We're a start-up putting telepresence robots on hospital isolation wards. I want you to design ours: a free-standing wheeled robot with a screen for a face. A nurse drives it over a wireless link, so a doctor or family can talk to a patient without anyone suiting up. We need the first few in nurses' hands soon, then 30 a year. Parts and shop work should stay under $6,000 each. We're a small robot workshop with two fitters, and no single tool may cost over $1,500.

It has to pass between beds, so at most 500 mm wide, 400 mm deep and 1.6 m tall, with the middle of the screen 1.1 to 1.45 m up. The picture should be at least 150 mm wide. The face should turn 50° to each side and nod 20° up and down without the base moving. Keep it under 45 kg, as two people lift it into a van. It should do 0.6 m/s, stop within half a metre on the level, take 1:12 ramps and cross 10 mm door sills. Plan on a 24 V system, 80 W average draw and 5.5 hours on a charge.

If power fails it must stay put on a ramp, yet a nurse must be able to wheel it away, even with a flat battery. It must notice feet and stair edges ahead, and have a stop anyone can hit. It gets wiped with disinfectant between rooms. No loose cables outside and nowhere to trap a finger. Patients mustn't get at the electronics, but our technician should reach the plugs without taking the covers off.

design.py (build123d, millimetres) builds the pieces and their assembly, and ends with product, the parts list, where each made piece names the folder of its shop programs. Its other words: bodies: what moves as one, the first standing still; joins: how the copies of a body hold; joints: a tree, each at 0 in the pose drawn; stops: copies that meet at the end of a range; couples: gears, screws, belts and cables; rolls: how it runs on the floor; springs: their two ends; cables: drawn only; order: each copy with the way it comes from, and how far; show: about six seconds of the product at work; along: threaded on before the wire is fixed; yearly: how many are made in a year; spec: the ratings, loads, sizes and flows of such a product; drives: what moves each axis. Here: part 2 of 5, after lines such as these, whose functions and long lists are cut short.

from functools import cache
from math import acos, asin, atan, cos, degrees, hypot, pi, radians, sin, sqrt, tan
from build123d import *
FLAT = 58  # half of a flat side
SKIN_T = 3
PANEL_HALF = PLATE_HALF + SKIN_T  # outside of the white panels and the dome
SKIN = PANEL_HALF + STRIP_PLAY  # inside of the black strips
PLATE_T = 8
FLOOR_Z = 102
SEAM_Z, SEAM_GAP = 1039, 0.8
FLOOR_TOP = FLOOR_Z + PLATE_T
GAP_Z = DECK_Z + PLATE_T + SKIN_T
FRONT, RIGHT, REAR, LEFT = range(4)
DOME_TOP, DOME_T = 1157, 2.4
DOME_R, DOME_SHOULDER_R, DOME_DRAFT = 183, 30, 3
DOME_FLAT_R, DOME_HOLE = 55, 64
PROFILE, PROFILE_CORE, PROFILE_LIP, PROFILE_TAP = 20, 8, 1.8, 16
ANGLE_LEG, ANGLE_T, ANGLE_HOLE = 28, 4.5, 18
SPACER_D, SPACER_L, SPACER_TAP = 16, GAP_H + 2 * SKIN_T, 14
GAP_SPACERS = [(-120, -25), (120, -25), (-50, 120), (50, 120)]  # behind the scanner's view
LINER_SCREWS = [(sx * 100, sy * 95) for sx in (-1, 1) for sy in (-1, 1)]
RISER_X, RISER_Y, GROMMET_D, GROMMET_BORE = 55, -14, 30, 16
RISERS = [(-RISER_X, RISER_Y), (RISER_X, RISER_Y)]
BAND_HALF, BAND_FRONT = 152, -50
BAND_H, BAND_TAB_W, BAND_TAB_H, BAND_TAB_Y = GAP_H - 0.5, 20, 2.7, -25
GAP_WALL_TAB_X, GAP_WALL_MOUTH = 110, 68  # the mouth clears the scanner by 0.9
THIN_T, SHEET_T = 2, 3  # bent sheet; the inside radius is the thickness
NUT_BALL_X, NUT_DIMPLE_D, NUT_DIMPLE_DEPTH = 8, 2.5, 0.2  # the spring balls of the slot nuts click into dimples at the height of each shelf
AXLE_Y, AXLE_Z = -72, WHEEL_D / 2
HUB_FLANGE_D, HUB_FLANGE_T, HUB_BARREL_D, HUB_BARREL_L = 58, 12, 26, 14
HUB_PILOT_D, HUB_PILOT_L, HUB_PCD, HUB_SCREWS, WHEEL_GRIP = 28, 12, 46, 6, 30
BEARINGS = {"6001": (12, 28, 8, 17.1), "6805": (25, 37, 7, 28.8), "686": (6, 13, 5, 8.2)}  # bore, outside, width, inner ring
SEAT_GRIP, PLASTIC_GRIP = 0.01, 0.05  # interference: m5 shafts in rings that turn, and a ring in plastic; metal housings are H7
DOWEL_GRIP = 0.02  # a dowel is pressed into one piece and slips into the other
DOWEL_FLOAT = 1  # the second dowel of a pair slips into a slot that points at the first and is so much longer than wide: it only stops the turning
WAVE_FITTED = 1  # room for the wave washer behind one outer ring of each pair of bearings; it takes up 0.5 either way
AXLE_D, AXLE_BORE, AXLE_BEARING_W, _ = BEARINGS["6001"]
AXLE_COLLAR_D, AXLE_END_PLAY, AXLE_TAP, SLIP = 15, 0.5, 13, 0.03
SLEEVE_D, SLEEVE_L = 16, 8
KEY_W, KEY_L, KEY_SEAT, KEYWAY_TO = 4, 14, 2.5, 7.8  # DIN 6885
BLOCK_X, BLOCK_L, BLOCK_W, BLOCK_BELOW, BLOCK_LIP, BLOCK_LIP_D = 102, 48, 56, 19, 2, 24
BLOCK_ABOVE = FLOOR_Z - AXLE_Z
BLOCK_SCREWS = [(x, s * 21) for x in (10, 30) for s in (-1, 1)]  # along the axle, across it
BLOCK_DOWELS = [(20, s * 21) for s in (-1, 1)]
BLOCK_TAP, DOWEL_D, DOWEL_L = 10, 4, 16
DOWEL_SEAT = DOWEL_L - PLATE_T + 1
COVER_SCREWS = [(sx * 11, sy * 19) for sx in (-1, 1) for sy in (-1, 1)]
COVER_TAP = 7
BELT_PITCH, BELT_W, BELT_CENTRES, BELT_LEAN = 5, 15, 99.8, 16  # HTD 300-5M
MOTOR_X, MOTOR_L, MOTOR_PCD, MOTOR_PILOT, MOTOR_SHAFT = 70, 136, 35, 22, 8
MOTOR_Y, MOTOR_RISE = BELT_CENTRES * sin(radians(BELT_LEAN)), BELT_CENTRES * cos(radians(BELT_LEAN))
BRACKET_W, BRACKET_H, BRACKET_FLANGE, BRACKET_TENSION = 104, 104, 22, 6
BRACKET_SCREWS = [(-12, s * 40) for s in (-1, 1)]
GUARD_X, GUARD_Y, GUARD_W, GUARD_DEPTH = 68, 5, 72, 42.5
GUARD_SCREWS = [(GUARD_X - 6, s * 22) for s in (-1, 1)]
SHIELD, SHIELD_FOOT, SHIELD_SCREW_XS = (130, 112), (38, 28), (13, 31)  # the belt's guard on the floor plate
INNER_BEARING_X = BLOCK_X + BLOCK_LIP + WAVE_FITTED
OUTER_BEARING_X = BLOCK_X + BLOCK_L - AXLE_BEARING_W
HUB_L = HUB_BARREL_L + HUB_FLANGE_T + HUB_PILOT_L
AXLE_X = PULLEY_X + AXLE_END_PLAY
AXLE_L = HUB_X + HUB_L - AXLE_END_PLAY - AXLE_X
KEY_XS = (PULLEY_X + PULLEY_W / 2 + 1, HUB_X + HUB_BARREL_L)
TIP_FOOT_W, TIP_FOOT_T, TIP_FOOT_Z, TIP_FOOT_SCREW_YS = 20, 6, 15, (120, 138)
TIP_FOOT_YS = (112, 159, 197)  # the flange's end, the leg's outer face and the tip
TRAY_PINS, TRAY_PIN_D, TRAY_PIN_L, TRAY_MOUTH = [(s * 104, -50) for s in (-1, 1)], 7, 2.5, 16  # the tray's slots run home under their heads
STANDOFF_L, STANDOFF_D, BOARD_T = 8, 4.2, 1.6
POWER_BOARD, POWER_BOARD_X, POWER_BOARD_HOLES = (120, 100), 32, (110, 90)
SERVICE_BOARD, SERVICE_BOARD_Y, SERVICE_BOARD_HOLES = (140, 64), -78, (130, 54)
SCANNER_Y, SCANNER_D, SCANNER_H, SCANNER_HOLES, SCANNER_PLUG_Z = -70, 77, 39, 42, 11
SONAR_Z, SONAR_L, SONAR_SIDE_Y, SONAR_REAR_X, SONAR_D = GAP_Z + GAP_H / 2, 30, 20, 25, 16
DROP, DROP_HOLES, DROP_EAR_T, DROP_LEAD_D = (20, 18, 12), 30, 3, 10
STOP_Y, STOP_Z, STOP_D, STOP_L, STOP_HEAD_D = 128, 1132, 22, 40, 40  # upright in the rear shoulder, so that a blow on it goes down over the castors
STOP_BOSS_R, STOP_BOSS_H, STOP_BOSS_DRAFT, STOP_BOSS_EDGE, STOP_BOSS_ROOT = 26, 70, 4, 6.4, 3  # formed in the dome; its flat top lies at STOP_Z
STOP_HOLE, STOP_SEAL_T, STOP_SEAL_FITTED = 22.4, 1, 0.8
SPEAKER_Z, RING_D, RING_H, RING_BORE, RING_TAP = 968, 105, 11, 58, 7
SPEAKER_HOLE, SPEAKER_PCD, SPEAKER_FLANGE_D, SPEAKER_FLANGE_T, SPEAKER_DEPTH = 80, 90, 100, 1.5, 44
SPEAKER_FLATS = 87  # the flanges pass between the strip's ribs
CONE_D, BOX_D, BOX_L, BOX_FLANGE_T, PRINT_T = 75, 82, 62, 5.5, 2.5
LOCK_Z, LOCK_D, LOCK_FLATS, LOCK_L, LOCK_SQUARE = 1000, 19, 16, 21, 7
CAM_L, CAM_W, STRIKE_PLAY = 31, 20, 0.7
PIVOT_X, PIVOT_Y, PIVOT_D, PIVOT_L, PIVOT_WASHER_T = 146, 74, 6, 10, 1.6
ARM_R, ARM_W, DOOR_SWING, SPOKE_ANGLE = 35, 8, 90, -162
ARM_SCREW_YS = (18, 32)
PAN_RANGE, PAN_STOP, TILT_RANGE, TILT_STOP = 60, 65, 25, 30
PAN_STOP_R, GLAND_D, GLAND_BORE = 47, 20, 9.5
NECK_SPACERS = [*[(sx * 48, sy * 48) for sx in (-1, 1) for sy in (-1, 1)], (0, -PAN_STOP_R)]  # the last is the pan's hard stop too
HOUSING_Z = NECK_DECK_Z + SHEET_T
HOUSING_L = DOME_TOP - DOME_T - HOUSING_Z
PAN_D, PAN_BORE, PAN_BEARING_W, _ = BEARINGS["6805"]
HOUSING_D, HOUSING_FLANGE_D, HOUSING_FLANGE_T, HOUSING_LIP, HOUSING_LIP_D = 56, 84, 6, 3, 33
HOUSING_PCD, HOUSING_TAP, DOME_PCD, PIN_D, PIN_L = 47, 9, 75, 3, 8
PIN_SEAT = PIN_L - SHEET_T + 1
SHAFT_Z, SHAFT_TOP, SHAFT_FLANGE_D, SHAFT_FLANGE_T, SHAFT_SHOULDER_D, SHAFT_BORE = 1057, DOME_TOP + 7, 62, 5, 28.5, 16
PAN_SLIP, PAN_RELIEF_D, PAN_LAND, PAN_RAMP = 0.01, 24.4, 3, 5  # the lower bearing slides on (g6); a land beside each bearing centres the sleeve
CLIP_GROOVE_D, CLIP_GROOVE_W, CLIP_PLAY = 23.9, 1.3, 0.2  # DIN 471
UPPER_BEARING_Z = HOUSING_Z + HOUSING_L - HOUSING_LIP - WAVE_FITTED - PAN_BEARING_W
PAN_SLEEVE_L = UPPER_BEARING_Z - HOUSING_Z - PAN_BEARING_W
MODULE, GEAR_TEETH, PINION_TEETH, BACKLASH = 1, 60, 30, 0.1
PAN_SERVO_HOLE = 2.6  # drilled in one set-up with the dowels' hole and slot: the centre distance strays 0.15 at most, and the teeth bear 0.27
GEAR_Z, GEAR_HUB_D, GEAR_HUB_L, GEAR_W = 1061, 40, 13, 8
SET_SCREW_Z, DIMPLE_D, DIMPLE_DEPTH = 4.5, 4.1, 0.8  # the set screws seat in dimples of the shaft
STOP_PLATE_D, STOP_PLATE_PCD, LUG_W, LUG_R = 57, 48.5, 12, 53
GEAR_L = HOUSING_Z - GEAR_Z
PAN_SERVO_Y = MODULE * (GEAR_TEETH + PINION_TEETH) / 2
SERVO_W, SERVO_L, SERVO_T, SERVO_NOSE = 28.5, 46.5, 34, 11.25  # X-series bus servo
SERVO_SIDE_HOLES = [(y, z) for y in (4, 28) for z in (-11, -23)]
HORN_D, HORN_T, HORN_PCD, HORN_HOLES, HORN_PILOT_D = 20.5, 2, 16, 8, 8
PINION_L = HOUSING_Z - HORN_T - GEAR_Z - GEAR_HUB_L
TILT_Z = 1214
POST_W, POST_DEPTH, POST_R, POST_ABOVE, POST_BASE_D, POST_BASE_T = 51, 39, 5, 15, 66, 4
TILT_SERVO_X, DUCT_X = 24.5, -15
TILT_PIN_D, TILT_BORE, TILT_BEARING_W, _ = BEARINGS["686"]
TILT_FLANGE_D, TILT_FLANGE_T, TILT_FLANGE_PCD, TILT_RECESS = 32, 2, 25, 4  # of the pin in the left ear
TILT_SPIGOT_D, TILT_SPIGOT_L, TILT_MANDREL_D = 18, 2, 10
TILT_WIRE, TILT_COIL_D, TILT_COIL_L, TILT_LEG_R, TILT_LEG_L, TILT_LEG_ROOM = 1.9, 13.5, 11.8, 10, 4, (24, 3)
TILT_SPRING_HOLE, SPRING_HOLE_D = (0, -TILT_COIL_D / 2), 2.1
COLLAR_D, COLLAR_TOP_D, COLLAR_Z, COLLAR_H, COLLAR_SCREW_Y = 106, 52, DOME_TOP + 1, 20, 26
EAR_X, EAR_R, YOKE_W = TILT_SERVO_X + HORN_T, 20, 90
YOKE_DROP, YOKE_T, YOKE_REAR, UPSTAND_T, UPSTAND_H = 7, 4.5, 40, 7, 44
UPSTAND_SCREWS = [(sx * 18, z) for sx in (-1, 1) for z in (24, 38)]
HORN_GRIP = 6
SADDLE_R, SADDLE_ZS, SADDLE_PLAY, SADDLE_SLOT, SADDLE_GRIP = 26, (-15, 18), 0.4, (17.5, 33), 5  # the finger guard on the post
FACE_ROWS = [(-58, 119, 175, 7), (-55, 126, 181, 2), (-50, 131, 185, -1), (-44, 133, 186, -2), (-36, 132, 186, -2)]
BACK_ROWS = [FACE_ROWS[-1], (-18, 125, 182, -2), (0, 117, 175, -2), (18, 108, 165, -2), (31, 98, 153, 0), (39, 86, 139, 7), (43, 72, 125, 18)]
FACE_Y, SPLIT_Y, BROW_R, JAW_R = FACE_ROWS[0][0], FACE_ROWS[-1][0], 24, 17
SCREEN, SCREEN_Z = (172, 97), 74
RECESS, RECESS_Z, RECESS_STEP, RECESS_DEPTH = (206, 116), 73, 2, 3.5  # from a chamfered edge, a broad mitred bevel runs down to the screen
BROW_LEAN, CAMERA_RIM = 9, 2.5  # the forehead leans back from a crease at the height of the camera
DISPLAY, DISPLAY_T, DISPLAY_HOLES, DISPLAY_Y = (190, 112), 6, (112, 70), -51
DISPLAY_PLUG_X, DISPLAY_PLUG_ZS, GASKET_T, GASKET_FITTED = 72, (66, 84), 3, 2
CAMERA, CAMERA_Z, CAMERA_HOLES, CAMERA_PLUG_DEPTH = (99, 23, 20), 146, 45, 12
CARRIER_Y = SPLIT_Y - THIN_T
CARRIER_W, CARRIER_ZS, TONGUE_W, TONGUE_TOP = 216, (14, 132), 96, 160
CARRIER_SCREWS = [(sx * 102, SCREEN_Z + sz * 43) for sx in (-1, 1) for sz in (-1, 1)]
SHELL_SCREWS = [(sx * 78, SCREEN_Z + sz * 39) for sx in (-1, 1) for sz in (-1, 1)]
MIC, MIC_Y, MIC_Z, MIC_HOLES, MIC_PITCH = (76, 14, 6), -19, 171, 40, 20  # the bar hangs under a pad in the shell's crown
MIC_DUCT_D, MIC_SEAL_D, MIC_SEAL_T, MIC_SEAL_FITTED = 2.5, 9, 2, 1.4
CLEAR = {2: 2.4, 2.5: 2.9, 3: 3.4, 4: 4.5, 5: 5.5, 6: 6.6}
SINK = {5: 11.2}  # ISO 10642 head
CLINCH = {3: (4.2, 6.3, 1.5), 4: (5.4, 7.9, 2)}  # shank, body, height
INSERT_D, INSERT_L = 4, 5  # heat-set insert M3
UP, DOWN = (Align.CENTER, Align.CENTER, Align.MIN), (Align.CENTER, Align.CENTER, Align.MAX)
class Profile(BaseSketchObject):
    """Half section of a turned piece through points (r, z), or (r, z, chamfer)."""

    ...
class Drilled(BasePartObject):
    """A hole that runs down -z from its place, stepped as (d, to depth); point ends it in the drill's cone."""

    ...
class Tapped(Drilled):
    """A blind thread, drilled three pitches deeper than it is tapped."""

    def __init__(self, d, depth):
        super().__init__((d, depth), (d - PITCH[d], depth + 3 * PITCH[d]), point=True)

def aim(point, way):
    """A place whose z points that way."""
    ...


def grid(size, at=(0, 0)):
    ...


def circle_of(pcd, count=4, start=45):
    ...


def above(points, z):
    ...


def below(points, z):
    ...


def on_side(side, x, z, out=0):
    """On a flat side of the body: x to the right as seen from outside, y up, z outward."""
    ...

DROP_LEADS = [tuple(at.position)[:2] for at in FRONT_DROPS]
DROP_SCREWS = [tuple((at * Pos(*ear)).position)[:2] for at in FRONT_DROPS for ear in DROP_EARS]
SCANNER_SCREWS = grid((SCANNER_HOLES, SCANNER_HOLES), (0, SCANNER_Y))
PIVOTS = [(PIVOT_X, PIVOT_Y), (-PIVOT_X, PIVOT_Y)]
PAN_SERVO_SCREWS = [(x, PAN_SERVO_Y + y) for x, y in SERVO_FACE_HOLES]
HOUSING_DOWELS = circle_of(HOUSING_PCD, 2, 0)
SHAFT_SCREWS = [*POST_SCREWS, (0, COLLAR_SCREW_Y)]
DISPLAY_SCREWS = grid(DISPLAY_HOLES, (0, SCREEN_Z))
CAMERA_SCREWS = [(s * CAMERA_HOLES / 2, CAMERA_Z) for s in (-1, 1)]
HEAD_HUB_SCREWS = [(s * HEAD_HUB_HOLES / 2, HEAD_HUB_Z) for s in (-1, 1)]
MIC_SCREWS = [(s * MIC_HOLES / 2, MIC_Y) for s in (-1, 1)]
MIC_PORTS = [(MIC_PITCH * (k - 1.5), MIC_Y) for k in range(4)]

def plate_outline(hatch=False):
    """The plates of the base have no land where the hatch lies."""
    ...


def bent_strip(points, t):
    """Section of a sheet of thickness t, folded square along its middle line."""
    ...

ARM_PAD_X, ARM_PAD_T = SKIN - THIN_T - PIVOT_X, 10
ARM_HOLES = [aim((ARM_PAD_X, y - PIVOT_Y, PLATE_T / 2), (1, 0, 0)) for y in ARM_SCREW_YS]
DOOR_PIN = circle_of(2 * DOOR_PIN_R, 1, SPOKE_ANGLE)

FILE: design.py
def make_hinge_arm():
    """A swan neck that carries the door round the panel's edge."""
    with BuildPart() as arm:
        with BuildSketch():
            SlotArc(Edge.make_circle(ARM_R, start_angle=SPOKE_ANGLE, end_angle=-55), ARM_W)
            with Locations(Rot(0, 0, SPOKE_ANGLE)):
                Rectangle(ARM_R, ARM_W, align=(Align.MIN, Align.CENTER))
            with Locations(*DOOR_PIN):
                Circle(DOWEL_D / 2 + 4)
            Circle(PIVOT_D / 2 + 4.5)
            with Locations((ARM_PAD_X, -ARM_R + 1)):
                Rectangle(ARM_PAD_T, PIVOT_Y - ARM_R - ARM_SCREW_YS[0] + 7, align=Align.MAX)
            with Locations((ARM_PAD_X, 0)):
                Rectangle(PIVOT_Y, 2 * PIVOT_Y, align=(Align.MIN, Align.CENTER), mode=Mode.SUBTRACT)
        extrude(amount=PLATE_T)
        Hole(PIVOT_D / 2)
        with Locations(*DOOR_PIN):
            Hole((DOWEL_D - DOWEL_GRIP) / 2)
        with Locations(*ARM_HOLES):
            Drilled((3, ARM_PAD_T + 0.5))
    return arm.part


def make_lock_cam():
    with BuildPart() as cam:
        with BuildSketch():
            with Locations((0, -CAM_W / 2)):
                RectangleRounded(CAM_W, CAM_L + CAM_W / 2, 6, align=(Align.CENTER, Align.MIN))
            Rectangle(LOCK_SQUARE + 0.3, LOCK_SQUARE + 0.3, mode=Mode.SUBTRACT)
        extrude(amount=SHEET_T)
    return cam.part


BAND_TABS = [Pos(s * (BAND_HALF - SKIN_T / 2), BAND_TAB_Y) * Rot(0, 0, 90) for s in (-1, 1)] + [Pos(0, BAND_HALF - SKIN_T / 2)]
GAP_WALL_TABS = [Pos(s * GAP_WALL_TAB_X, BAND_FRONT + SKIN_T / 2) for s in (-1, 1)]


def gap_liner(outline, holes):
    with BuildPart() as liner:
        with BuildSketch():
            add(outline)
            for d, points in ((SPACER_D + 0.5, GAP_SPACERS), (GROMMET_D, RISERS), (CLEAR[4], LINER_SCREWS), *holes):
                with Locations(*points):
                    Circle(d / 2, mode=Mode.SUBTRACT)
            with Locations(*BAND_TABS, *GAP_WALL_TABS):
                Rectangle(BAND_TAB_W + 0.6, SKIN_T + 0.6, mode=Mode.SUBTRACT)
        extrude(amount=SKIN_T)
    return liner.part


def make_gap_liner():
    """The black floor of the scanner's gap."""
    return gap_liner(plate_outline(hatch=True), [(CLEAR[3], SCANNER_SCREWS)])


def make_gap_ceiling():
    return gap_liner(plate_outline(), [(PIVOT_D + 1, PIVOTS), (CLEAR[3], DROP_SCREWS), (DROP_LEAD_D, DROP_LEADS)])


SONARS = [on_side(side, x, SONAR_Z, BAND_HALF - SKIN) for side, x in ((RIGHT, SONAR_SIDE_Y), (REAR, -SONAR_REAR_X), (REAR, SONAR_REAR_X), (LEFT, -SONAR_SIDE_Y))]


def make_band():
    """Closes the gap at the sides and behind, and leaves the front open for the scanner."""
    with BuildPart() as band:
        with BuildSketch():
            RectangleRounded(2 * BAND_HALF, 2 * BAND_HALF, BAND_HALF - FLAT)
            RectangleRounded(2 * (BAND_HALF - SKIN_T), 2 * (BAND_HALF - SKIN_T), BAND_HALF - SKIN_T - FLAT, mode=Mode.SUBTRACT)
            with Locations((0, BAND_FRONT)):
                Rectangle(2 * SKIN, SKIN, align=(Align.CENTER, Align.MAX), mode=Mode.SUBTRACT)
        extrude(amount=BAND_H)
        with Locations(*[tab * Pos(0, 0, BAND_H / 2) for tab in BAND_TABS]):
            Box(BAND_TAB_W, SKIN_T, BAND_H + 2 * BAND_TAB_H)
        with Locations(*[Pos(0, 0, -GAP_Z) * sonar for sonar in SONARS]):
            Drilled((SONAR_D + 0.3, SKIN_T + 1))
    return band.part


def make_gap_wall():
    """Stands between the band's front ends and round the scanner, and keeps hands from the leads and plugs behind it."""
    with BuildPart() as wall:
        with Locations((0, BAND_FRONT)):
            Box(2 * (BAND_HALF - SKIN_T - 0.5), SKIN_T, BAND_H, align=(Align.CENTER, Align.MIN, Align.MIN))
        with Locations(*[tab * Pos(0, 0, BAND_H / 2) for tab in GAP_WALL_TABS]):
            Box(BAND_TAB_W, SKIN_T, BAND_H + 2 * BAND_TAB_H)
        with Locations((0, BAND_FRONT + SKIN_T / 2)):
            Box(GAP_WALL_MOUTH, 2 * SKIN_T, 2 * (SCANNER_H + 1.5), mode=Mode.SUBTRACT)
    return wall.part


@cache
def dome_body(wall):
    """The shoulder less a wall: a drafted skirt, a round edge and a crown, which turn from the body's square to a circle, and the stop button's boss."""
    height, draft = DOME_TOP - SEAM_Z, radians(DOME_DRAFT)
    centre = height - sqrt(DOME_R**2 - DOME_FLAT_R**2)
    reach = DOME_R - DOME_SHOULDER_R
    lean = draft + acos(((PANEL_HALF * cos(draft) - centre * sin(draft)) - DOME_SHOULDER_R) / reach)  # where the edge runs into the crown
    edge = Vector(reach * cos(lean), centre + reach * sin(lean))
    top = asin((height - wall - centre) / (DOME_R - wall))
    outward = lambda a: Vector(cos(a), sin(a))
    shoulder = [edge + outward(draft + (lean - draft) * k / 4) * (DOME_SHOULDER_R - wall) for k in range(5)]
    crown = [Vector(0, centre) + outward(lean + (top - lean) * k / 6) * (DOME_R - wall) for k in range(7)]

    def section(point):
        flat = FLAT * min(1, 0.04 + 0.96 * (point.X + wall - DOME_FLAT_R) / (shoulder[0].X + wall - DOME_FLAT_R))
        with BuildSketch(Plane.XY.offset(point.Y)) as outline:
            RectangleRounded(2 * point.X, 2 * point.X, point.X - flat)
        return outline.sketch

    with BuildPart() as boss:  # spills run off it, and find no gap
        r = STOP_BOSS_R - wall * tan(radians(45 - STOP_BOSS_DRAFT / 2))
        with Locations((0, STOP_Y, STOP_Z - SEAM_Z - wall)):
            Cone(r + STOP_BOSS_H * tan(radians(STOP_BOSS_DRAFT)), r, STOP_BOSS_H, align=DOWN)
        fillet(boss.edges().sort_by(Axis.Z)[-1], STOP_BOSS_EDGE - wall)
    with BuildPart() as dome:
        for points in ([Vector(PANEL_HALF - wall / cos(draft), 0), shoulder[0]], shoulder, crown):
            loft([section(point) for point in points])
        add(boss.part)
        fillet(dome.edges(Select.NEW), STOP_BOSS_ROOT + wall)
    return dome.part


def make_dome():
    with BuildPart() as dome:
        add(dome_body(0))
        add(dome_body(DOME_T), mode=Mode.SUBTRACT)
        Hole(DOME_HOLE / 2, DOME_TOP)
        with Locations(*circle_of(DOME_PCD)):
            Hole(CLEAR[3] / 2, DOME_TOP)
        with Locations((0, STOP_Y)):
            Hole(STOP_HOLE / 2, DOME_TOP)
    return dome.part


def make_speaker_ring():
    r, bore, relief, spigot = RING_D / 2, RING_BORE / 2, CONE_D / 2, SPEAKER_HOLE / 2 - 0.15
    with BuildPart() as ring:
        with BuildSketch(Plane.XZ):
            Profile((bore, 1), (relief, 1), (relief, -2), (spigot, -2, 0.4), (spigot, 0), (r, 0), (r, RING_H, 2), (r - 10, RING_H), (bore, RING_H / 2))
        revolve(axis=Axis.Z)
        with Locations(*below(circle_of(SPEAKER_PCD), 0)):
            Tapped(3, RING_TAP)
    return ring.part


def make_speaker_box():
    with BuildPart() as box:
        Cylinder(BOX_D / 2, BOX_L, align=DOWN)
        fillet(box.edges().sort_by(Axis.Z)[0], 8)
        offset(amount=-PRINT_T, openings=box.faces().sort_by(Axis.Z)[-1])
        with BuildSketch():
            Circle(SPEAKER_FLANGE_D / 2)
            Rectangle(SPEAKER_FLATS, RING_D, mode=Mode.INTERSECT)
            Circle(BOX_D / 2 - PRINT_T, mode=Mode.SUBTRACT)
            with Locations(*circle_of(SPEAKER_PCD)):
                Circle(CLEAR[3] / 2, mode=Mode.SUBTRACT)
        extrude(amount=-BOX_FLANGE_T)
        Hole(3)  # the speaker's lead
    return box.part


# ================================================================ wheel drive
def make_bearing_block():
    """Both bearings slide into one H7 bore from outside; a wave washer on its lip holds them against the cover. z outward, the top face toward -x."""
    with BuildPart() as block:
        with Locations((-BLOCK_ABOVE, 0)):
            Box(BLOCK_ABOVE + BLOCK_BELOW, BLOCK_W, BLOCK_L, align=(Align.MIN, Align.CENTER, Align.MIN))
        with Locations((0, 0, BLOCK_L)):
            Drilled((AXLE_BORE, BLOCK_L - BLOCK_LIP), (BLOCK_LIP_D, BLOCK_L), sink=AXLE_BORE + 1)
        with Locations(*above(COVER_SCREWS, BLOCK_L)):
            Tapped(3, COVER_TAP)
        with Locations(*[aim((-BLOCK_ABOVE, y, z), (-1, 0, 0)) for z, y in BLOCK_SCREWS]):
            Tapped(5, BLOCK_TAP)
        with Locations(*[aim((-BLOCK_ABOVE, y, z), (-1, 0, 0)) for z, y in BLOCK_DOWELS]):
            Drilled((DOWEL_D, DOWEL_SEAT), (DOWEL_D - 0.2, DOWEL_SEAT + 1), point=True)
        with BuildSketch(Plane.YZ.offset(-BLOCK_ABOVE)):  # the second dowel's slot lies across the axle, so that both dowels set the wheel's toe
            with Locations(BLOCK_DOWELS[1][::-1]):
                SlotCenterToCenter(DOWEL_FLOAT, DOWEL_D + SLIP)
        extrude(amount=DOWEL_SEAT, mode=Mode.SUBTRACT)
    return block.part


def make_bearing_cover():
    with BuildPart() as cover:
        with BuildSketch():
            RectangleRounded(2 * BLOCK_ABOVE - 2, BLOCK_W - 8, 4)
            Circle(SLEEVE_D / 2 + 1.5, mode=Mode.SUBTRACT)
            with Locations(*COVER_SCREWS):
                Circle(CLEAR[3] / 2, mode=Mode.SUBTRACT)
        extrude(amount=THIN_T)
    return cover.part


def make_axle():
    end, seat, collar = (AXLE_D - SLIP) / 2, (AXLE_D + SEAT_GRIP) / 2, AXLE_COLLAR_D / 2
    inner, outer = INNER_BEARING_X - AXLE_X, OUTER_BEARING_X - AXLE_X
    with BuildPart() as axle:
        with BuildSketch(Plane.XZ):
            Profile((0, 0), (end, 0, 0.5), (end, inner - 1), (seat, inner), (seat, inner + AXLE_BEARING_W), (collar, inner + AXLE_BEARING_W, 0.3),
                    (collar, outer, 0.3), (seat, outer), (seat, outer + AXLE_BEARING_W), (end, outer + AXLE_BEARING_W + 1), (end, AXLE_L, 0.5), (0, AXLE_L))
        revolve(axis=Axis.Z)
        with BuildSketch(Plane.YZ.offset(AXLE_D / 2 - KEY_SEAT)):
            with Locations(*[(0, x - AXLE_X) for x in KEY_XS]):
                SlotOverall(KEY_L, KEY_W, rotation=90)
        extrude(amount=KEY_W, mode=Mode.SUBTRACT)
        with Locations(Pos(0, 0, AXLE_L), Rot(180, 0, 0)):
            Tapped(5, AXLE_TAP)
    return axle.part


def sleeve(bore, outside, length):
    with BuildPart() as tube:
        with BuildSketch(Plane.XZ):
            Profile((bore / 2, 0), (outside / 2, 0), (outside / 2, length, 0.3), (bore / 2, length, 0.3))
        revolve(axis=Axis.Z)
    return tube.part


def make_axle_sleeve():
    return sleeve(AXLE_D + 0.1, SLEEVE_D, SLEEVE_L)


def make_wheel_hub():
    bore, barrel, flange, pilot = AXLE_D / 2, HUB_BARREL_D / 2, HUB_FLANGE_D / 2, (HUB_PILOT_D - 0.1) / 2
    seat = HUB_BARREL_L + HUB_FLANGE_T
    with BuildPart() as hub:
        with BuildSketch(Plane.XZ):
            Profile((bore, 0, 0.5), (barrel, 0, 0.5), (barrel, HUB_BARREL_L), (flange, HUB_BARREL_L, 1), (flange, seat, 0.5), (pilot, seat), (pilot, HUB_L, 1), (bore, HUB_L))
        revolve(axis=Axis.Z)
        Box(KEYWAY_TO, KEY_W, HUB_L, align=(Align.MIN, Align.CENTER, Align.MIN), mode=Mode.SUBTRACT)
        with Locations(*circle_of(HUB_PCD, HUB_SCREWS, 0)):
            Hole(5 / 2)
    return hub.part


def make_motor_bracket():
    """The motor's face lies on x = 0; it slides along the belt to tension it."""
    t, toe = SHEET_T, SHEET_T - BRACKET_FLANGE
    with BuildPart() as bracket:
        with BuildSketch(Plane.XZ):
            add(bent_strip([(toe, t / 2), (t / 2, t / 2), (t / 2, BRACKET_H - t / 2), (toe, BRACKET_H - t / 2)], t))
        extrude(amount=BRACKET_W / 2, both=True)
        with BuildSketch(Plane.YZ):
            with Locations(Pos(MOTOR_Y, AXLE_Z + MOTOR_RISE - FLOOR_TOP) * Rot(0, 0, 90 - BELT_LEAN)):
                SlotCenterToCenter(BRACKET_TENSION, MOTOR_PILOT + 0.3)
                SlotCenterToCenter(BRACKET_TENSION + MOTOR_PCD, CLEAR[4])
                with Locations(*circle_of(MOTOR_PCD, 2, 90)):
                    SlotCenterToCenter(BRACKET_TENSION, CLEAR[4])
        extrude(amount=t, mode=Mode.SUBTRACT)
        with Locations(*BRACKET_SCREWS):
            Hole(CLINCH[4][0] / 2)
    return bracket.part


def make_pulley_guard():
    """A cup under the floor plate that keeps fingers and lint from the belt."""
    with BuildPart() as guard:
        with Locations((GUARD_X, GUARD_Y)):
            Box(BLOCK_X - 0.5 - GUARD_X, GUARD_W, GUARD_DEPTH, align=(Align.MIN, Align.CENTER, Align.MAX))
        fillet(guard.edges().filter_by(Axis.X).group_by(Axis.Z)[0], 14)
        offset(amount=-PRINT_T, openings=[guard.faces().sort_by(Axis.Z)[-1], guard.faces().sort_by(Axis.X)[-1]])
        with BuildSketch():
            with Locations((GUARD_X + PRINT_T, 0)):
                RectangleRounded(15, 58, 2, align=(Align.MAX, Align.CENTER))
            with Locations(*GUARD_SCREWS):
                Circle(CLEAR[4] / 2, mode=Mode.SUBTRACT)
        extrude(amount=-PRINT_T)
    return guard.part


def make_belt_guard():
    """It stands between the belt and the panel's notch; its foot lies between the bearing block's screws."""
    t = THIN_T
    with BuildPart() as guard:
        with BuildSketch(Plane.XZ):
            add(bent_strip([(SHIELD_FOOT[0], t / 2), (t / 2, t / 2), (t / 2, SHIELD[1])], t))
        extrude(amount=SHIELD_FOOT[1] / 2, both=True)
        with BuildSketch(Plane.YZ):
            with Locations((0, SHIELD[1])):
                RectangleRounded(SHIELD[0], SHIELD[1] - 4 * t, 5, align=(Align.CENTER, Align.MAX))
        extrude(amount=t)
        with Locations(*[(x, 0) for x in SHIELD_SCREW_XS]):
            Hole(CLEAR[4] / 2)
    return guard.part


def make_tip_foot():
    """It hangs under the floor plate, z = 0, with its tip toward +y, and touches the floor only when the robot leans."""
    t, (end, leg, tip), sole = TIP_FOOT_T, TIP_FOOT_YS, TIP_FOOT_Z - FLOOR_Z
    with BuildPart() as foot:
        with BuildSketch(Plane.YZ):
            add(bent_strip([(end, -t / 2), (leg - t / 2, -t / 2), (leg - t / 2, sole + t / 2), (tip, sole + t / 2)], t))
        extrude(amount=TIP_FOOT_W / 2, both=True)
        fillet(foot.edges().filter_by(Axis.Z).group_by(Axis.Y)[-1], 6)
        with Locations(*[(0, y) for y in TIP_FOOT_SCREW_YS]):
            Hole(CLEAR[6] / 2)
    return foot.part


# ================================================================ neck
def gear_outline(teeth):
    """Involute teeth of 20 degrees, one of them on +x."""
    pitch = MODULE * teeth / 2
    base, tip, root = pitch * cos(radians(20)), pitch + MODULE, pitch - 1.25 * MODULE
    involute = lambda r: tan(acos(base / r)) - acos(base / r)
    half = lambda r: (pi * MODULE / 2 - BACKLASH) / (2 * pitch) + involute(pitch) - involute(r)
    polar = lambda r, a: Vector(r * cos(a), r * sin(a))
    low, step = max(base, root + 0.4 * MODULE), 2 * pi / teeth
    with BuildLine() as tooth:
        for s in (-1, 1):  # each flank is one arc
            ThreePointArc(*[polar(r, s * half(r)) for r in (low, pitch, tip)])
        Line(polar(tip, -half(tip)), polar(tip, half(tip)))
        ThreePointArc(polar(low, half(low)), polar(root, step / 2), polar(low, step - half(low)))
    return Face(Wire([place * edge for place in PolarLocations(0, teeth) for edge in tooth.edges()]))


def make_neck_deck():
    with BuildPart() as deck:
        with BuildSketch():
            RectangleRounded(120, 120, 12)
            with Locations((0, PAN_SERVO_Y + SERVO_L / 2 - SERVO_NOSE)):
                RectangleRounded(SERVO_W + 12, SERVO_L + 10, 6)
            for d, points in ((HOUSING_LIP_D, [(0, 0)]), (HORN_D + 0.7, [(0, PAN_SERVO_Y)]), (CLEAR[6], NECK_SPACERS), (CLEAR[4], circle_of(HOUSING_PCD)),
                              (PAN_SERVO_HOLE, PAN_SERVO_SCREWS), (PIN_D, HOUSING_DOWELS[:1])):
                with Locations(*points):
                    Circle(d / 2, mode=Mode.SUBTRACT)
            with Locations(HOUSING_DOWELS[1]):  # the slot lies across the gears' line of centres, so that both dowels hold the mesh
                SlotCenterToCenter(DOWEL_FLOAT, PIN_D + SLIP, mode=Mode.SUBTRACT)
        extrude(amount=SHEET_T)
    return deck.part


def make_pan_housing():
    """Both bearings slide into its H7 bore from below; a wave washer under the lip holds them on the deck; the dome lies on its flange."""
    bore, lip, barrel, flange = PAN_BORE / 2, HOUSING_LIP_D / 2, HOUSING_D / 2, HOUSING_FLANGE_D / 2
    with BuildPart() as housing:
        with BuildSketch(Plane.XZ):
            Profile((bore, 0, 0.5), (barrel, 0, 0.5), (barrel, HOUSING_L - HOUSING_FLANGE_T), (flange, HOUSING_L - HOUSING_FLANGE_T, 0.5), (flange, HOUSING_L, 0.5),
                    (lip, HOUSING_L), (lip, HOUSING_L - HOUSING_LIP), (bore, HOUSING_L - HOUSING_LIP))
        revolve(axis=Axis.Z)
        with Locations(*circle_of(DOME_PCD)):
            Hole(3 / 2)
        with Locations(*below(circle_of(HOUSING_PCD), 0)):
            Tapped(4, HOUSING_TAP)
        with Locations(*below(HOUSING_DOWELS, 0)):
            Drilled((PIN_D - DOWEL_GRIP, PIN_SEAT), point=True)
    return housing.part


def set_screws(d, z):
    return [Rot(0, 0, a) * aim((d / 2, 0, z), (1, 0, 0)) for a in (0, -90)]


SHAFT_DIMPLES, GEAR_SET_SCREWS = set_screws(PAN_D - SLIP, GEAR_Z + SET_SCREW_Z - SHAFT_Z), set_screws(GEAR_HUB_D, SET_SCREW_Z)


RELIEF_ZS = (HOUSING_Z + PAN_BEARING_W + PAN_LAND - SHAFT_Z, UPPER_BEARING_Z - PAN_LAND - SHAFT_Z)


def make_pan_shaft():
    """Only the upper bearing is pressed on; it passes the lower one's seat and the relief without rubbing."""
    bore, seat, shoulder, flange, groove = SHAFT_BORE / 2, (PAN_D + SEAT_GRIP) / 2, SHAFT_SHOULDER_D / 2, SHAFT_FLANGE_D / 2, CLIP_GROOVE_D / 2
    end, slide, relief = (PAN_D - SLIP) / 2, (PAN_D - PAN_SLIP) / 2, PAN_RELIEF_D / 2
    top, clip, lower, stop = (z - SHAFT_Z for z in (SHAFT_TOP, GEAR_Z - CLIP_PLAY, HOUSING_Z, UPPER_BEARING_Z + PAN_BEARING_W))
    with BuildPart() as shaft:
        with BuildSketch(Plane.XZ):
            Profile((bore, 0, 0.5), (end, 0, 0.7), (end, clip - CLIP_GROOVE_W), (groove, clip - CLIP_GROOVE_W), (groove, clip), (end, clip), (end, lower - 1),
                    (slide, lower), (slide, RELIEF_ZS[0]), (relief, RELIEF_ZS[0] + PAN_RAMP), (relief, RELIEF_ZS[1] - PAN_RAMP), (seat, RELIEF_ZS[1]),
                    (seat, stop), (shoulder, stop), (shoulder, top - SHAFT_FLANGE_T), (flange, top - SHAFT_FLANGE_T, 0.5), (flange, top, 0.5), (bore, top, 2))
        revolve(axis=Axis.Z)
        with Locations(*SHAFT_SCREWS):
            Hole(3 / 2)
        with Locations(*SHAFT_DIMPLES):
            Drilled((DIMPLE_D, DIMPLE_DEPTH), point=True)
    return shaft.part


def make_pan_sleeve():
    return sleeve(PAN_D + 0.1, SHAFT_SHOULDER_D, PAN_SLEEVE_L)


def make_pan_gear():
    with BuildPart() as gear:
        extrude(Pos(0, 0, GEAR_HUB_L) * gear_outline(GEAR_TEETH), GEAR_W, dir=(0, 0, 1))
        Cylinder(GEAR_HUB_D / 2, GEAR_HUB_L, align=UP)
        Cylinder(SHAFT_SHOULDER_D / 2, GEAR_L, align=UP)
        with Locations((0, 0, GEAR_L)):
            Drilled((PAN_D, GEAR_L), sink=PAN_D + 0.8)
        with Locations(*GEAR_SET_SCREWS):
            Drilled((4, GEAR_HUB_D / 4))
        with Locations(*circle_of(STOP_PLATE_PCD)):
            Hole(3 / 2)
    return gear.part


def make_pan_stop():
    """Under the gear. Its lugs meet the front spacer, so that a hand can't twist the leads off."""
    lug = PAN_STOP + degrees(asin((SPACER_D + LUG_W) / 2 / PAN_STOP_R))
    with BuildPart() as stop:
        with BuildSketch():
            Circle(STOP_PLATE_D / 2)
            with Locations(*[Rot(0, 0, s * lug - 90) for s in (-1, 1)]):
                RectangleRounded(LUG_R, LUG_W, 3, align=(Align.MIN, Align.CENTER))
            Circle(GEAR_HUB_D / 2 + 0.2, mode=Mode.SUBTRACT)
            with Locations(*circle_of(STOP_PLATE_PCD)):
                Circle(CLEAR[3] / 2, mode=Mode.SUBTRACT)
        extrude(amount=SHEET_T)
    return stop.part


def make_pan_pinion():
    with BuildPart() as pinion:
        extrude(gear_outline(PINION_TEETH), GEAR_W, dir=(0, 0, 1))
        with BuildSketch(Plane.XZ):
            pilot = (HORN_PILOT_D - 0.05) / 2
            Profile((0, GEAR_W), (HORN_D / 2, GEAR_W), (HORN_D / 2, PINION_L), (pilot, PINION_L), (pilot, PINION_L + 1.2, 0.3), (0, PINION_L + 1.2))
        revolve(axis=Axis.Z)
        with Locations(*circle_of(HORN_PCD)):
            Hole(CLEAR[2] / 2)
    return pinion.part

SERVO_SEATS = [aim((TILT_SERVO_X + z, SERVO_W / 2 + 2.5, -y), (0, 1, 0)) for y, z in SERVO_SIDE_HOLES]
POST_SERVO_SCREWS, SADDLE_SCREWS = SERVO_SEATS[2:], [at * Pos(0, 0, SADDLE_GRIP) for at in SERVO_SEATS[:2]]  # the upper two hold the guard as well


def make_neck_post():
    """About the tilt axis. The servo slides in from the right; the leads rise in the duct behind it."""
    base, room = SHAFT_TOP - TILT_Z, SERVO_W + 0.6
    with BuildPart() as post:
        with BuildSketch(Plane.XY.offset(base)):
            RectangleRounded(POST_W, POST_DEPTH, POST_R)
        extrude(amount=POST_ABOVE - base)
        fillet(post.edges().group_by(Axis.Z)[-1], POST_R - 1)
        with BuildSketch(Plane.XZ):  # cup over the shaft's flange
            cup = SHAFT_FLANGE_D / 2 + 0.3
            Profile((0, base), (cup, base), (cup, base - 2, 0.4), (POST_BASE_D / 2, base - 2), (POST_BASE_D / 2, base + POST_BASE_T), (0, base + POST_BASE_T))
        revolve(axis=Axis.Z)
        with Locations((TILT_SERVO_X - SERVO_T, SERVO_W / 2, SERVO_NOSE + 0.3)):
            Box(POST_W, room, SERVO_L + 2.4, align=(Align.MIN, Align.MAX, Align.MAX), mode=Mode.SUBTRACT)
        with Locations((DUCT_X + 0.5, SERVO_W / 2, base + 2)):
            Box(10, room, POST_ABOVE - base, align=(Align.CENTER, Align.MAX, Align.MIN), mode=Mode.SUBTRACT)
        with Locations((-4, 0, base - 1)):
            Box(30, 24, 16, align=UP, mode=Mode.SUBTRACT)
        with Locations(aim((-POST_W / 2, 0, 0), (-1, 0, 0))):
            Drilled((TILT_BORE - PLASTIC_GRIP, TILT_BEARING_W), (TILT_BORE - 2.5, TILT_BEARING_W + 2), sink=TILT_BORE + 0.6)
        with Locations((-POST_W / 2, -TILT_LEG_R, -TILT_WIRE / 2)):  # the spring's leg slides down this groove and bears on its floor
            Box(TILT_LEG_L, TILT_WIRE + 0.6, 2 * POST_ABOVE, align=(Align.MIN, Align.CENTER, Align.MIN), mode=Mode.SUBTRACT)
        with Locations(*[at * Pos(0, 0, 3) for at in POST_SERVO_SCREWS]):
            Drilled((5.2, 3), (CLEAR[2.5], 6.5))
        with Locations(*SADDLE_SCREWS):
            Drilled((CLEAR[2.5], SADDLE_GRIP + 3.5))
        with Locations(*SHAFT_SCREWS):
            Hole(CLEAR[3] / 2)
    return post.part


def make_tilt_guard():
    """A saddle on the post, round about the tilt axis: the edges of the yoke's window sweep over it, and leave no slot that takes a finger."""
    with BuildPart() as guard:
        with BuildSketch(Plane.YZ):
            Circle(SADDLE_R)
            with Locations((0, SADDLE_ZS[0])):
                Rectangle(2 * POST_W, SADDLE_ZS[1] - SADDLE_ZS[0], align=(Align.CENTER, Align.MIN), mode=Mode.INTERSECT)
            with Locations((POST_DEPTH / 2, POST_ABOVE + SADDLE_PLAY)):
                RectangleRounded(POST_DEPTH + SADDLE_PLAY, POST_W, 3, align=Align.MAX, mode=Mode.SUBTRACT)
        extrude(amount=POST_W / 2, both=True)
        with Locations((-POST_W / 2, 0)):  # for the leads and the spring's leg
            Box(*SADDLE_SLOT, SADDLE_R, align=(Align.MIN, Align.CENTER, Align.MIN), mode=Mode.SUBTRACT)
        with Locations(*[at * Pos(0, 0, 5) for at in SADDLE_SCREWS]):
            Drilled((5.2, 5), (CLEAR[2.5], 8))
    return guard.part


COLLAR_SEAT = SHAFT_TOP + POST_BASE_T - COLLAR_Z


def make_neck_foot():
    """The cone round the post: it turns with it, just clear of the dome."""
    r, top = COLLAR_D / 2, COLLAR_TOP_D / 2
    with BuildPart() as foot:
        with BuildSketch(Plane.XZ):
            Profile((r - 3, 0), (r, 0), (r, 2), (top, COLLAR_H), (0, COLLAR_H), (0, COLLAR_H - 2), (top - 0.5, COLLAR_H - 2), (r - 3, 1.7))
        revolve(axis=Axis.Z)
        with Locations((0, COLLAR_SCREW_Y - 1, COLLAR_SEAT)):  # screw boss
            Box(11, 11, 5, align=UP)
        with Locations((0, COLLAR_SCREW_Y - 3, COLLAR_SEAT)):
            Box(11, 7, COLLAR_H - COLLAR_SEAT - 1, align=UP)
        with BuildSketch():
            RectangleRounded(2 * EAR_X + 0.6, POST_DEPTH + 0.6, POST_R)
        extrude(amount=COLLAR_H, mode=Mode.SUBTRACT)
        with Locations((0, COLLAR_SCREW_Y, COLLAR_H)):
            Drilled((6.2, COLLAR_H - COLLAR_SEAT - 4), (CLEAR[3], COLLAR_H))
    return foot.part


HORN_SCREWS = [aim((EAR_X + HORN_GRIP, y, z), (1, 0, 0)) for y, z in circle_of(HORN_PCD, HORN_HOLES)]
TILT_PIN = Location(Plane(origin=(TILT_RECESS - YOKE_W / 2, 0, 0), x_dir=(0, -1, 0), z_dir=(-1, 0, 0)))
TILT_PIN_SCREWS = circle_of(TILT_FLANGE_PCD, 2, 0)
TILT_PIN_REACH = (YOKE_W - POST_W) / 2 - TILT_RECESS  # from the flange to the post
TILT_PIN_L = TILT_PIN_REACH + TILT_BEARING_W
YOKE_WINDOW = (POST_DEPTH / 2 + YOKE_DROP * sin(radians(TILT_STOP))) / cos(radians(TILT_STOP))  # its edges are the tilt's hard stops


def make_yoke():
    """About the tilt axis: a plate under the chin with two ears, and an upstand inside the head."""
    ear_w = YOKE_W / 2 - EAR_X
    with BuildPart() as yoke:
        with Locations(*[Pos(s * (EAR_X + ear_w / 2), 0) * Rot(0, 90, 0) for s in (-1, 1)]):
            Cylinder(EAR_R, ear_w)
        fillet(yoke.edges().filter_by(GeomType.CIRCLE), 7)
        with BuildSketch(Plane.XY.offset(-YOKE_DROP)):
            with Locations((0, SPLIT_Y)):
                RectangleRounded(YOKE_W, YOKE_REAR - SPLIT_Y, 7, align=(Align.CENTER, Align.MIN))
            Rectangle(2 * EAR_X, 2 * YOKE_WINDOW, mode=Mode.SUBTRACT)
        extrude(amount=YOKE_T)
        with Locations((0, SPLIT_Y, YOKE_T - YOKE_DROP)):
            Box(YOKE_W - 14, UPSTAND_T, UPSTAND_H + YOKE_DROP - YOKE_T, align=(Align.CENTER, Align.MIN, Align.MIN))
        for s in (-1, 1):  # gussets
            with BuildSketch(Plane.YZ.offset(s * (EAR_X + ear_w / 2))):
                Polygon((SPLIT_Y + 1, -YOKE_DROP), (0, -YOKE_DROP), (0, EAR_R - 2), (SPLIT_Y + UPSTAND_T, UPSTAND_H - 4), (SPLIT_Y + 1, UPSTAND_H - 4), align=None)
            extrude(amount=2, both=True)
        with Locations(*[at * Pos(0, 0, ear_w - HORN_GRIP) for at in HORN_SCREWS]):
            Drilled((4.4, ear_w - HORN_GRIP), (CLEAR[2], ear_w + 1))
        with Locations(TILT_PIN * Pos(0, 0, TILT_RECESS)):
            Drilled((TILT_FLANGE_D + 0.6, TILT_RECESS), (TILT_SPIGOT_D, ear_w + 1))
        with Locations(aim((-EAR_X, 0, 0), (1, 0, 0))):  # room for the spring's leg
            Drilled(TILT_LEG_ROOM)
        with Locations(*[TILT_PIN * at for at in above(TILT_PIN_SCREWS, 0)]):
            Drilled((INSERT_D, INSERT_L + 2))
        with Locations(*[aim((x, SPLIT_Y + UPSTAND_T, z), (0, 1, 0)) for x, z in UPSTAND_SCREWS]):
            Drilled((CLEAR[4], UPSTAND_T + 1))
    return yoke.part


def make_tilt_pin():
    """It slides through the left ear and the spring into the bearing, and takes the spring's outer leg. Its two screws go in with the head tilted back, where the spring is slack."""
    r, flange, spigot, mandrel, step = (TILT_PIN_D - SLIP) / 2, TILT_FLANGE_D / 2, (TILT_SPIGOT_D - SLIP) / 2, TILT_MANDREL_D / 2, 0.5 - TILT_PIN_REACH
    with BuildPart() as pin:
        with BuildSketch(Plane.XZ):
            Profile((0, -TILT_PIN_L), (r, -TILT_PIN_L, 0.5), (r, step), (mandrel, step, 0.5), (mandrel, -TILT_SPIGOT_L), (spigot, -TILT_SPIGOT_L, 0.5), (spigot, 0),
                    (flange, 0), (flange, TILT_FLANGE_T, 0.3), (0, TILT_FLANGE_T))
        revolve(axis=Axis.Z)
        with Locations(*TILT_PIN_SCREWS):
            Hole(CLEAR[3] / 2)
        with Locations(TILT_SPRING_HOLE):
            Hole(SPRING_HOLE_D / 2)
    return pin.part


# ================================================================ head, about the tilt axis
def head_plane(y):
    """x to the right, y up, z forward."""
    return Plane.XZ.offset(-y)


def head_section(y, half, crown, chin):
    """An arched brow, barrel cheeks and a slightly round chin."""
    k = half / max(row[1] for row in FACE_ROWS)
    brow, jaw, cheek = (half - 8 * k, crown - 33 * k), (half - 12 * k, chin + 6 * k), (half, (crown + chin) / 2 - 13 * k)
    left = lambda p: (-p[0], p[1])
    with BuildSketch(head_plane(y)) as outline:
        with BuildLine():
            ThreePointArc(brow, (0, crown), left(brow))
            ThreePointArc(left(brow), left(cheek), left(jaw))
            ThreePointArc(left(jaw), (0, chin), jaw)
            ThreePointArc(jaw, cheek, brow)
        make_face()
        fillet(outline.vertices().sort_by(Axis.Y)[-2:], BROW_R * k)
        fillet(outline.vertices().sort_by(Axis.Y)[:2], JAW_R * k)
    return outline.sketch


def hollow_rows(rows):
    """The rows of the room inside a shell. They run from its closed end to its rim."""
    way, inner = 1 if rows[-1][0] > rows[0][0] else -1, []
    for i, row in enumerate(rows):
        a, b = rows[max(i - 1, 0)], rows[min(i + 1, len(rows) - 1)]
        slopes = [abs((b[k] - a[k]) / (b[0] - a[0])) for k in (1, 2, 3)]
        shift = PRINT_T if i == 0 else 0 if row is rows[-1] else PRINT_T * sin(atan(slopes[0]))
        half, crown, chin = (PRINT_T * hypot(1, s) - shift * s for s in slopes)
        inner.append((row[0] + way * shift, row[1] - half, row[2] - crown, row[3] + chin))
    return inner


def inset(row, by, y):
    return head_section(y, row[1] - by, row[2] - by, row[3] + by)


def forehead(depth):
    """All that lies before the forehead's slope, and so far behind it."""
    with BuildPart() as wedge:
        with Locations(Pos(0, FACE_Y + depth, CAMERA_Z) * Rot(-BROW_LEAN, 0, 0)):
            Box(2 * SKIN, BROW_R, SKIN, align=(Align.CENTER, Align.MAX, Align.CENTER))
    return wedge.part


def make_head_bezel():
    window_y = DISPLAY_Y - GASKET_FITTED
    with BuildPart() as room:
        loft([head_section(*row) for row in hollow_rows(FACE_ROWS)])
        add(forehead(PRINT_T), mode=Mode.SUBTRACT)
    with BuildPart() as bezel:
        loft([head_section(*row) for row in FACE_ROWS])
        add(forehead(0), mode=Mode.SUBTRACT)
        add(room.part, mode=Mode.SUBTRACT)
        with BuildSketch(head_plane(FACE_Y)):  # the camera's rim
            with Locations((0, CAMERA_Z)):
                SlotOverall(CAMERA[0] + 2 * CAMERA_RIM, CAMERA[1] + 2 * CAMERA_RIM)
        extrude(amount=-PRINT_T - 1)
        with BuildSketch(head_plane(window_y)):  # the display's seat
            with Locations((0, RECESS_Z)):
                RectangleRounded(RECESS[0] + 3, RECESS[1] + 3, 4)
        extrude(amount=window_y - FACE_Y - 1)
        with BuildSketch(head_plane(CARRIER_Y)):  # bosses
            with Locations(*CARRIER_SCREWS):
                Circle(4.5)
        extrude(amount=CARRIER_Y - FACE_Y - 1)
        for depth in (0, RECESS_STEP):  # the chamfer and the bevel
            with BuildSketch(head_plane(FACE_Y + depth)):
                with Locations((0, RECESS_Z)):
                    RectangleRounded(RECESS[0] - 2 * depth, RECESS[1] - 2 * depth, 4 - depth)
        with BuildSketch(head_plane(FACE_Y + RECESS_DEPTH)):
            with Locations((0, SCREEN_Z)):
                RectangleRounded(SCREEN[0] + 2, SCREEN[1] + 2, 2)
        loft(ruled=True, mode=Mode.SUBTRACT)
        with BuildSketch(head_plane(FACE_Y)):
            with Locations((0, SCREEN_Z)):
                RectangleRounded(*SCREEN, 1)
            with Locations((0, CAMERA_Z)):
                SlotOverall(CAMERA[0] + 0.8, CAMERA[1] + 0.8)
        extrude(amount=FACE_Y - CARRIER_Y, mode=Mode.SUBTRACT)
        with Locations(*[aim((x, CARRIER_Y, z), (0, 1, 0)) for x, z in CARRIER_SCREWS]):
            Drilled((INSERT_D, INSERT_L + 3))
    return bezel.part


def make_head_shell():
    rim, back = BACK_ROWS[0], BACK_ROWS[-1][0]
    with BuildPart() as room:
        loft([head_section(*row) for row in hollow_rows(BACK_ROWS[::-1])])
        with Locations(*[aim((x, SPLIT_Y - 1, z), (0, 1, 0)) for x, z in SHELL_SCREWS]):  # screw wells
            Cylinder(5.5, back - SPLIT_Y + 1, align=UP, mode=Mode.SUBTRACT)
        with Locations((0, MIC_Y, MIC_Z)):  # the microphones' pad
            Box(MIC[0] + 4, MIC[1] + 2, rim[2] - MIC_Z, align=UP, mode=Mode.SUBTRACT)
    with BuildPart() as shell:
        loft([head_section(*row) for row in BACK_ROWS])
        add(room.part, mode=Mode.SUBTRACT)
        extrude(inset(rim, 1.5, SPLIT_Y) - inset(rim, PRINT_T + 2.2, SPLIT_Y), 2, dir=(0, 1, 0))
        extrude(inset(rim, PRINT_T + 0.5, SPLIT_Y) - inset(rim, PRINT_T + 2.2, SPLIT_Y), 3, dir=(0, -1, 0))  # lip inside the bezel
        with Locations((0, FACE_Y, -YOKE_DROP)):  # the yoke's way in
            Box(YOKE_W + 1, YOKE_WINDOW + 1 - FACE_Y, EAR_R, align=(Align.CENTER, Align.MIN, Align.MIN), mode=Mode.SUBTRACT)
        with Locations(*[aim((x, back, z), (0, 1, 0)) for x, z in SHELL_SCREWS]):
            Drilled((7, back - SPLIT_Y - 3), (CLEAR[3], back - SPLIT_Y))
        with Locations(*below(MIC_PORTS, MIC_Z)):  # each microphone has a duct of its own, and a pocket for its seal
            Drilled((MIC_SEAL_D + 0.4, MIC_SEAL_FITTED), (MIC_DUCT_D, rim[2] - MIC_Z))
        with Locations(*below(MIC_SCREWS, MIC_Z)):
            Drilled((INSERT_D, INSERT_L + 1.5))
        with BuildSketch(head_plane(back)):  # vents
            with Locations((0, SCREEN_Z)), GridLocations(1, 9, 1, 5):
                SlotOverall(70, 3)
        extrude(amount=PRINT_T + 1, mode=Mode.SUBTRACT)
    return shell.part


CARRIER_HOLES = [(CLEAR[3], CARRIER_SCREWS + DISPLAY_SCREWS + CAMERA_SCREWS), (CLINCH[3][0], SHELL_SCREWS + HEAD_HUB_SCREWS), (CLINCH[4][0], UPSTAND_SCREWS),
                 (14, [(DISPLAY_PLUG_X, z) for z in DISPLAY_PLUG_ZS])]


def make_head_carrier():
    with BuildPart() as carrier:
        with BuildSketch(head_plane(SPLIT_Y)):
            with Locations((0, CARRIER_ZS[0])):
                RectangleRounded(CARRIER_W, CARRIER_ZS[1] - CARRIER_ZS[0], 8, align=(Align.CENTER, Align.MIN))
            with Locations((0, TONGUE_TOP)):  # the camera's tongue
                RectangleRounded(TONGUE_W, TONGUE_TOP - SCREEN_Z, 8, align=(Align.CENTER, Align.MAX))
            for d, points in CARRIER_HOLES:
                with Locations(*points):
                    Circle(d / 2, mode=Mode.SUBTRACT)
        extrude(amount=THIN_T)
    return carrier.part


def make_screen_gasket():
    with BuildPart() as gasket:
        with BuildSketch():
            RectangleRounded(*DISPLAY, 2)
            RectangleRounded(SCREEN[0] + 2, SCREEN[1] + 2, 1, mode=Mode.SUBTRACT)
        extrude(amount=GASKET_T)
    return gasket.part


def circuit_board(size, holes):
    with BuildPart() as board:
        with BuildSketch():
            Rectangle(*size)
            with Locations(*grid(holes)):
                Circle(3.2 / 2, mode=Mode.SUBTRACT)
        extrude(amount=BOARD_T)
    return board.part


def make_power_board():
    return circuit_board(POWER_BOARD, POWER_BOARD_HOLES)


def make_service_board():
    return circuit_board(SERVICE_BOARD, SERVICE_BOARD_HOLES)


# ================================================================ standard parts
def hex_socket(across, top, depth):
    return Solid.extrude(Face(Wire.make_polygon([(x, y, top) for x, y in circle_of(across / cos(pi / 6), 6, 0)])), (0, 0, -depth))


def make_button_screw(d, length):
    r, h, key = {3: (2.85, 1.65, 2), 4: (3.8, 2.2, 2.5), 5: (4.75, 2.75, 3), 6: (5.25, 3.3, 4)}[d]
    with BuildPart() as screw:
        with BuildSketch(Plane.XZ):
            Profile((0, -length), (d / 2, -length, 0.12 * d), (d / 2, 0), (r, 0), (r, 0.15 * h), (0.9 * r, 0.4 * h), (0.7 * r, 0.75 * h), (0.45 * r, h), (0, h))
        revolve(axis=Axis.Z)
        add(hex_socket(key, h, 0.6 * h), mode=Mode.SUBTRACT)
    return screw.part


def make_cap_screw(d, length):
    r, key = {2: (1.9, 1.5), 2.5: (2.25, 2), 3: (2.75, 2.5), 4: (3.5, 3), 5: (4.25, 4)}[d]
    with BuildPart() as screw:
        with BuildSketch(Plane.XZ):
            Profile((0, -length), (d / 2, -length, 0.12 * d), (d / 2, 0), (r, 0), (r, d, 0.08 * d), (0, d))
        revolve(axis=Axis.Z)
        add(hex_socket(key, d, 0.55 * d), mode=Mode.SUBTRACT)
    return screw.part


def make_countersunk_screw(d, length):
    with BuildPart() as screw:
        with BuildSketch(Plane.XZ):
            Profile((0, -length), (d / 2, -length, 0.1 * d), (d / 2, (d - SINK[d]) / 2), (SINK[d] / 2, 0), (0, 0))
        revolve(axis=Axis.Z)
        add(hex_socket(0.6 * d, 0, 0.44 * d), mode=Mode.SUBTRACT)
    return screw.part


def make_set_screw(d, length):
    with BuildPart() as screw:
        Cylinder(d / 2, length, align=DOWN)
        chamfer(screw.edges().sort_by(Axis.Z)[0], 0.12 * d)
        add(hex_socket(d / 2, 0, 0.39 * length), mode=Mode.SUBTRACT)
    return screw.part


SHOULDER_SCREWS = {PIVOT_D: (5, 9.5, 10, 4.5), TRAY_PIN_D: (5, 7, 11, 2.7)}  # thread, its length, head, its height; ISO 7379 and DIN 923


def make_shoulder_screw(d, length):
    """Its shoulder seats on z = 0."""
    thread, tail, head, height = SHOULDER_SCREWS[d]
    with BuildPart() as screw:
        with BuildSketch(Plane.XZ):
            Profile((0, -tail), (thread / 2, -tail, 0.5), (thread / 2, 0), (d / 2 - SLIP, 0), (d / 2 - SLIP, length), (head / 2, length), (head / 2, length + height, 0.4), (0, length + height))
        revolve(axis=Axis.Z)
        add(hex_socket(thread - 2, length + height, 0.55 * height), mode=Mode.SUBTRACT)
    return screw.part


THUMB_THREAD_L = 10


def make_thumb_screw():
    """DIN 464 M4."""
    with BuildPart() as screw:
        with BuildSketch(Plane.XZ):
            Profile((0, -THUMB_THREAD_L), (2, -THUMB_THREAD_L, 0.5), (2, 0), (4, 0), (4, 6), (8, 6, 0.4), (8, 9.5, 0.4), (0, 9.5))
        revolve(axis=Axis.Z)
    return screw.part


TILT_COIL_Z = 1 - TILT_PIN_REACH
TILT_LEGS = ([(*circle_of(TILT_COIL_D, 1, -48)[0], TILT_COIL_Z + 1), (TILT_LEG_R, 0, TILT_COIL_Z + 1), (TILT_LEG_R, 0, 0.5 - TILT_PIN_REACH - TILT_LEG_L)],
             [(*TILT_SPRING_HOLE, TILT_COIL_Z + TILT_COIL_L - 1), (*TILT_SPRING_HOLE, TILT_FLANGE_T - 1)])


def make_tilt_spring():
    """Each leg runs from the coil outward: the first into the post, the second into the pin."""
    with BuildPart() as spring:
        with Locations((0, 0, TILT_COIL_Z)):
            add(make_ring(TILT_COIL_D - TILT_WIRE, TILT_COIL_D + TILT_WIRE, TILT_COIL_L))
        for leg in TILT_LEGS:
            with BuildLine() as path:
                Polyline(*leg)
            with BuildSketch(Plane(origin=leg[0], z_dir=Vector(leg[1]) - Vector(leg[0]))):
                Circle(TILT_WIRE / 2 - 0.01)
            sweep(path=path.wire(), transition=Transition.RIGHT)
    return spring.part


def make_wave_washer(size):
    """It bears on a bearing's outer ring only."""
    outside = BEARINGS[size][1]
    return make_ring(outside - 6, outside - 0.5, WAVE_FITTED)


def make_ring(bore, outside, height, align=UP):
    """A washer, an insert, a standoff or a bearing's ring."""
    with BuildPart() as ring:
        Cylinder(outside / 2, height, align=align)
        Hole(bore / 2)
    return ring.part


def make_inner_ring(size):
    bore, _, width, inner = BEARINGS[size]
    return make_ring(bore, inner, width)


def make_outer_ring(size):
    _, outside, width, inner = BEARINGS[size]
    return make_ring(inner + 0.5, outside, width)


def make_dowel(d, length):
    with BuildPart() as pin:
        Cylinder(d / 2, length, align=UP)
        chamfer(pin.edges().filter_by(GeomType.CIRCLE), 0.1 * d)
    return pin.part


def make_clinch_nut(d):
    shank, body, height = CLINCH[d]
    with BuildPart() as nut:
        Cylinder(body / 2, height, align=UP)
        Cylinder(shank / 2, 0.9, align=DOWN)
        Hole(d / 2)
    return nut.part


def make_lock_nut(d):
    across, hexagon, height = {3: (5.5, 2.4, 4), 4: (7, 3.2, 5)}[d]
    with BuildPart() as nut:
        with BuildSketch():
            RegularPolygon(across / 2, 6, major_radius=False)
        extrude(amount=hexagon)
        Cylinder(across / 2 - 0.2, height, align=UP)
        Hole(d / 2)
    return nut.part


NUT_T = 4


def make_panel_nut(d):
    with BuildPart() as nut:
        with BuildSketch():
            RegularPolygon(d / 2 + 2.5, 6, major_radius=False)
            Circle(d / 2, mode=Mode.SUBTRACT)
        extrude(amount=-NUT_T)
    return nut.part


def make_slot_nut():
    """The profile's face is z = 0, and the slot runs along x."""
    half = [(2.9, -0.8), (2.9, -PROFILE_LIP), (5, -PROFILE_LIP), (5, -3.4), (3.2, -5.2)]
    with BuildPart() as nut:
        with BuildSketch(Plane.YZ):
            Polygon(*half, *[(-y, z) for y, z in half[::-1]], align=None)
        extrude(amount=5, both=True)
        extrude(nut.faces().sort_by(Axis.X)[-1], NUT_BALL_X - 2)
        with Locations((NUT_BALL_X, 0, (PROFILE_CORE - PROFILE) / 2 + 1.5)):  # its spring ball
            Sphere(1.5)
        Hole(5 / 2)
    return nut.part


def make_corner_bracket():
    with BuildPart() as bracket:
        with BuildSketch(Plane.XZ):
            Polygon((0, 0), (ANGLE_LEG, 0), (ANGLE_LEG, ANGLE_T), (ANGLE_T, ANGLE_LEG), (0, ANGLE_LEG), align=None)
        extrude(amount=PROFILE / 2, both=True)
        with Locations((ANGLE_T, 0, ANGLE_T)):
            Box(ANGLE_LEG, PROFILE - 5, ANGLE_LEG, align=(Align.MIN, Align.CENTER, Align.MIN), mode=Mode.SUBTRACT)
        with Locations(Pos(ANGLE_HOLE, 0, ANGLE_T), aim((ANGLE_T, 0, ANGLE_HOLE), (1, 0, 0))):
            Drilled((CLEAR[5], ANGLE_T))
    return bracket.part


def make_shaft_key(width=KEY_W, seat=AXLE_D / 2 - KEY_SEAT):
    with BuildPart() as key:
        with BuildSketch(Plane.YZ.offset(seat)):
            SlotOverall(KEY_L, width, rotation=90)
        extrude(amount=width)
    return key.part


def make_circlip():
    with BuildPart() as clip:
        with BuildSketch():
            with Locations((-0.7, 0)):
                Circle(CLIP_GROOVE_D / 2 + 2.3)
            with Locations((CLIP_GROOVE_D / 2 + 1.5, 0)):
                RectangleRounded(5.5, 11, 2)
            Circle(CLIP_GROOVE_D / 2, mode=Mode.SUBTRACT)
            Rectangle(PAN_D, 2, align=(Align.MIN, Align.CENTER), mode=Mode.SUBTRACT)
        extrude(amount=-1.2)
    return clip.part
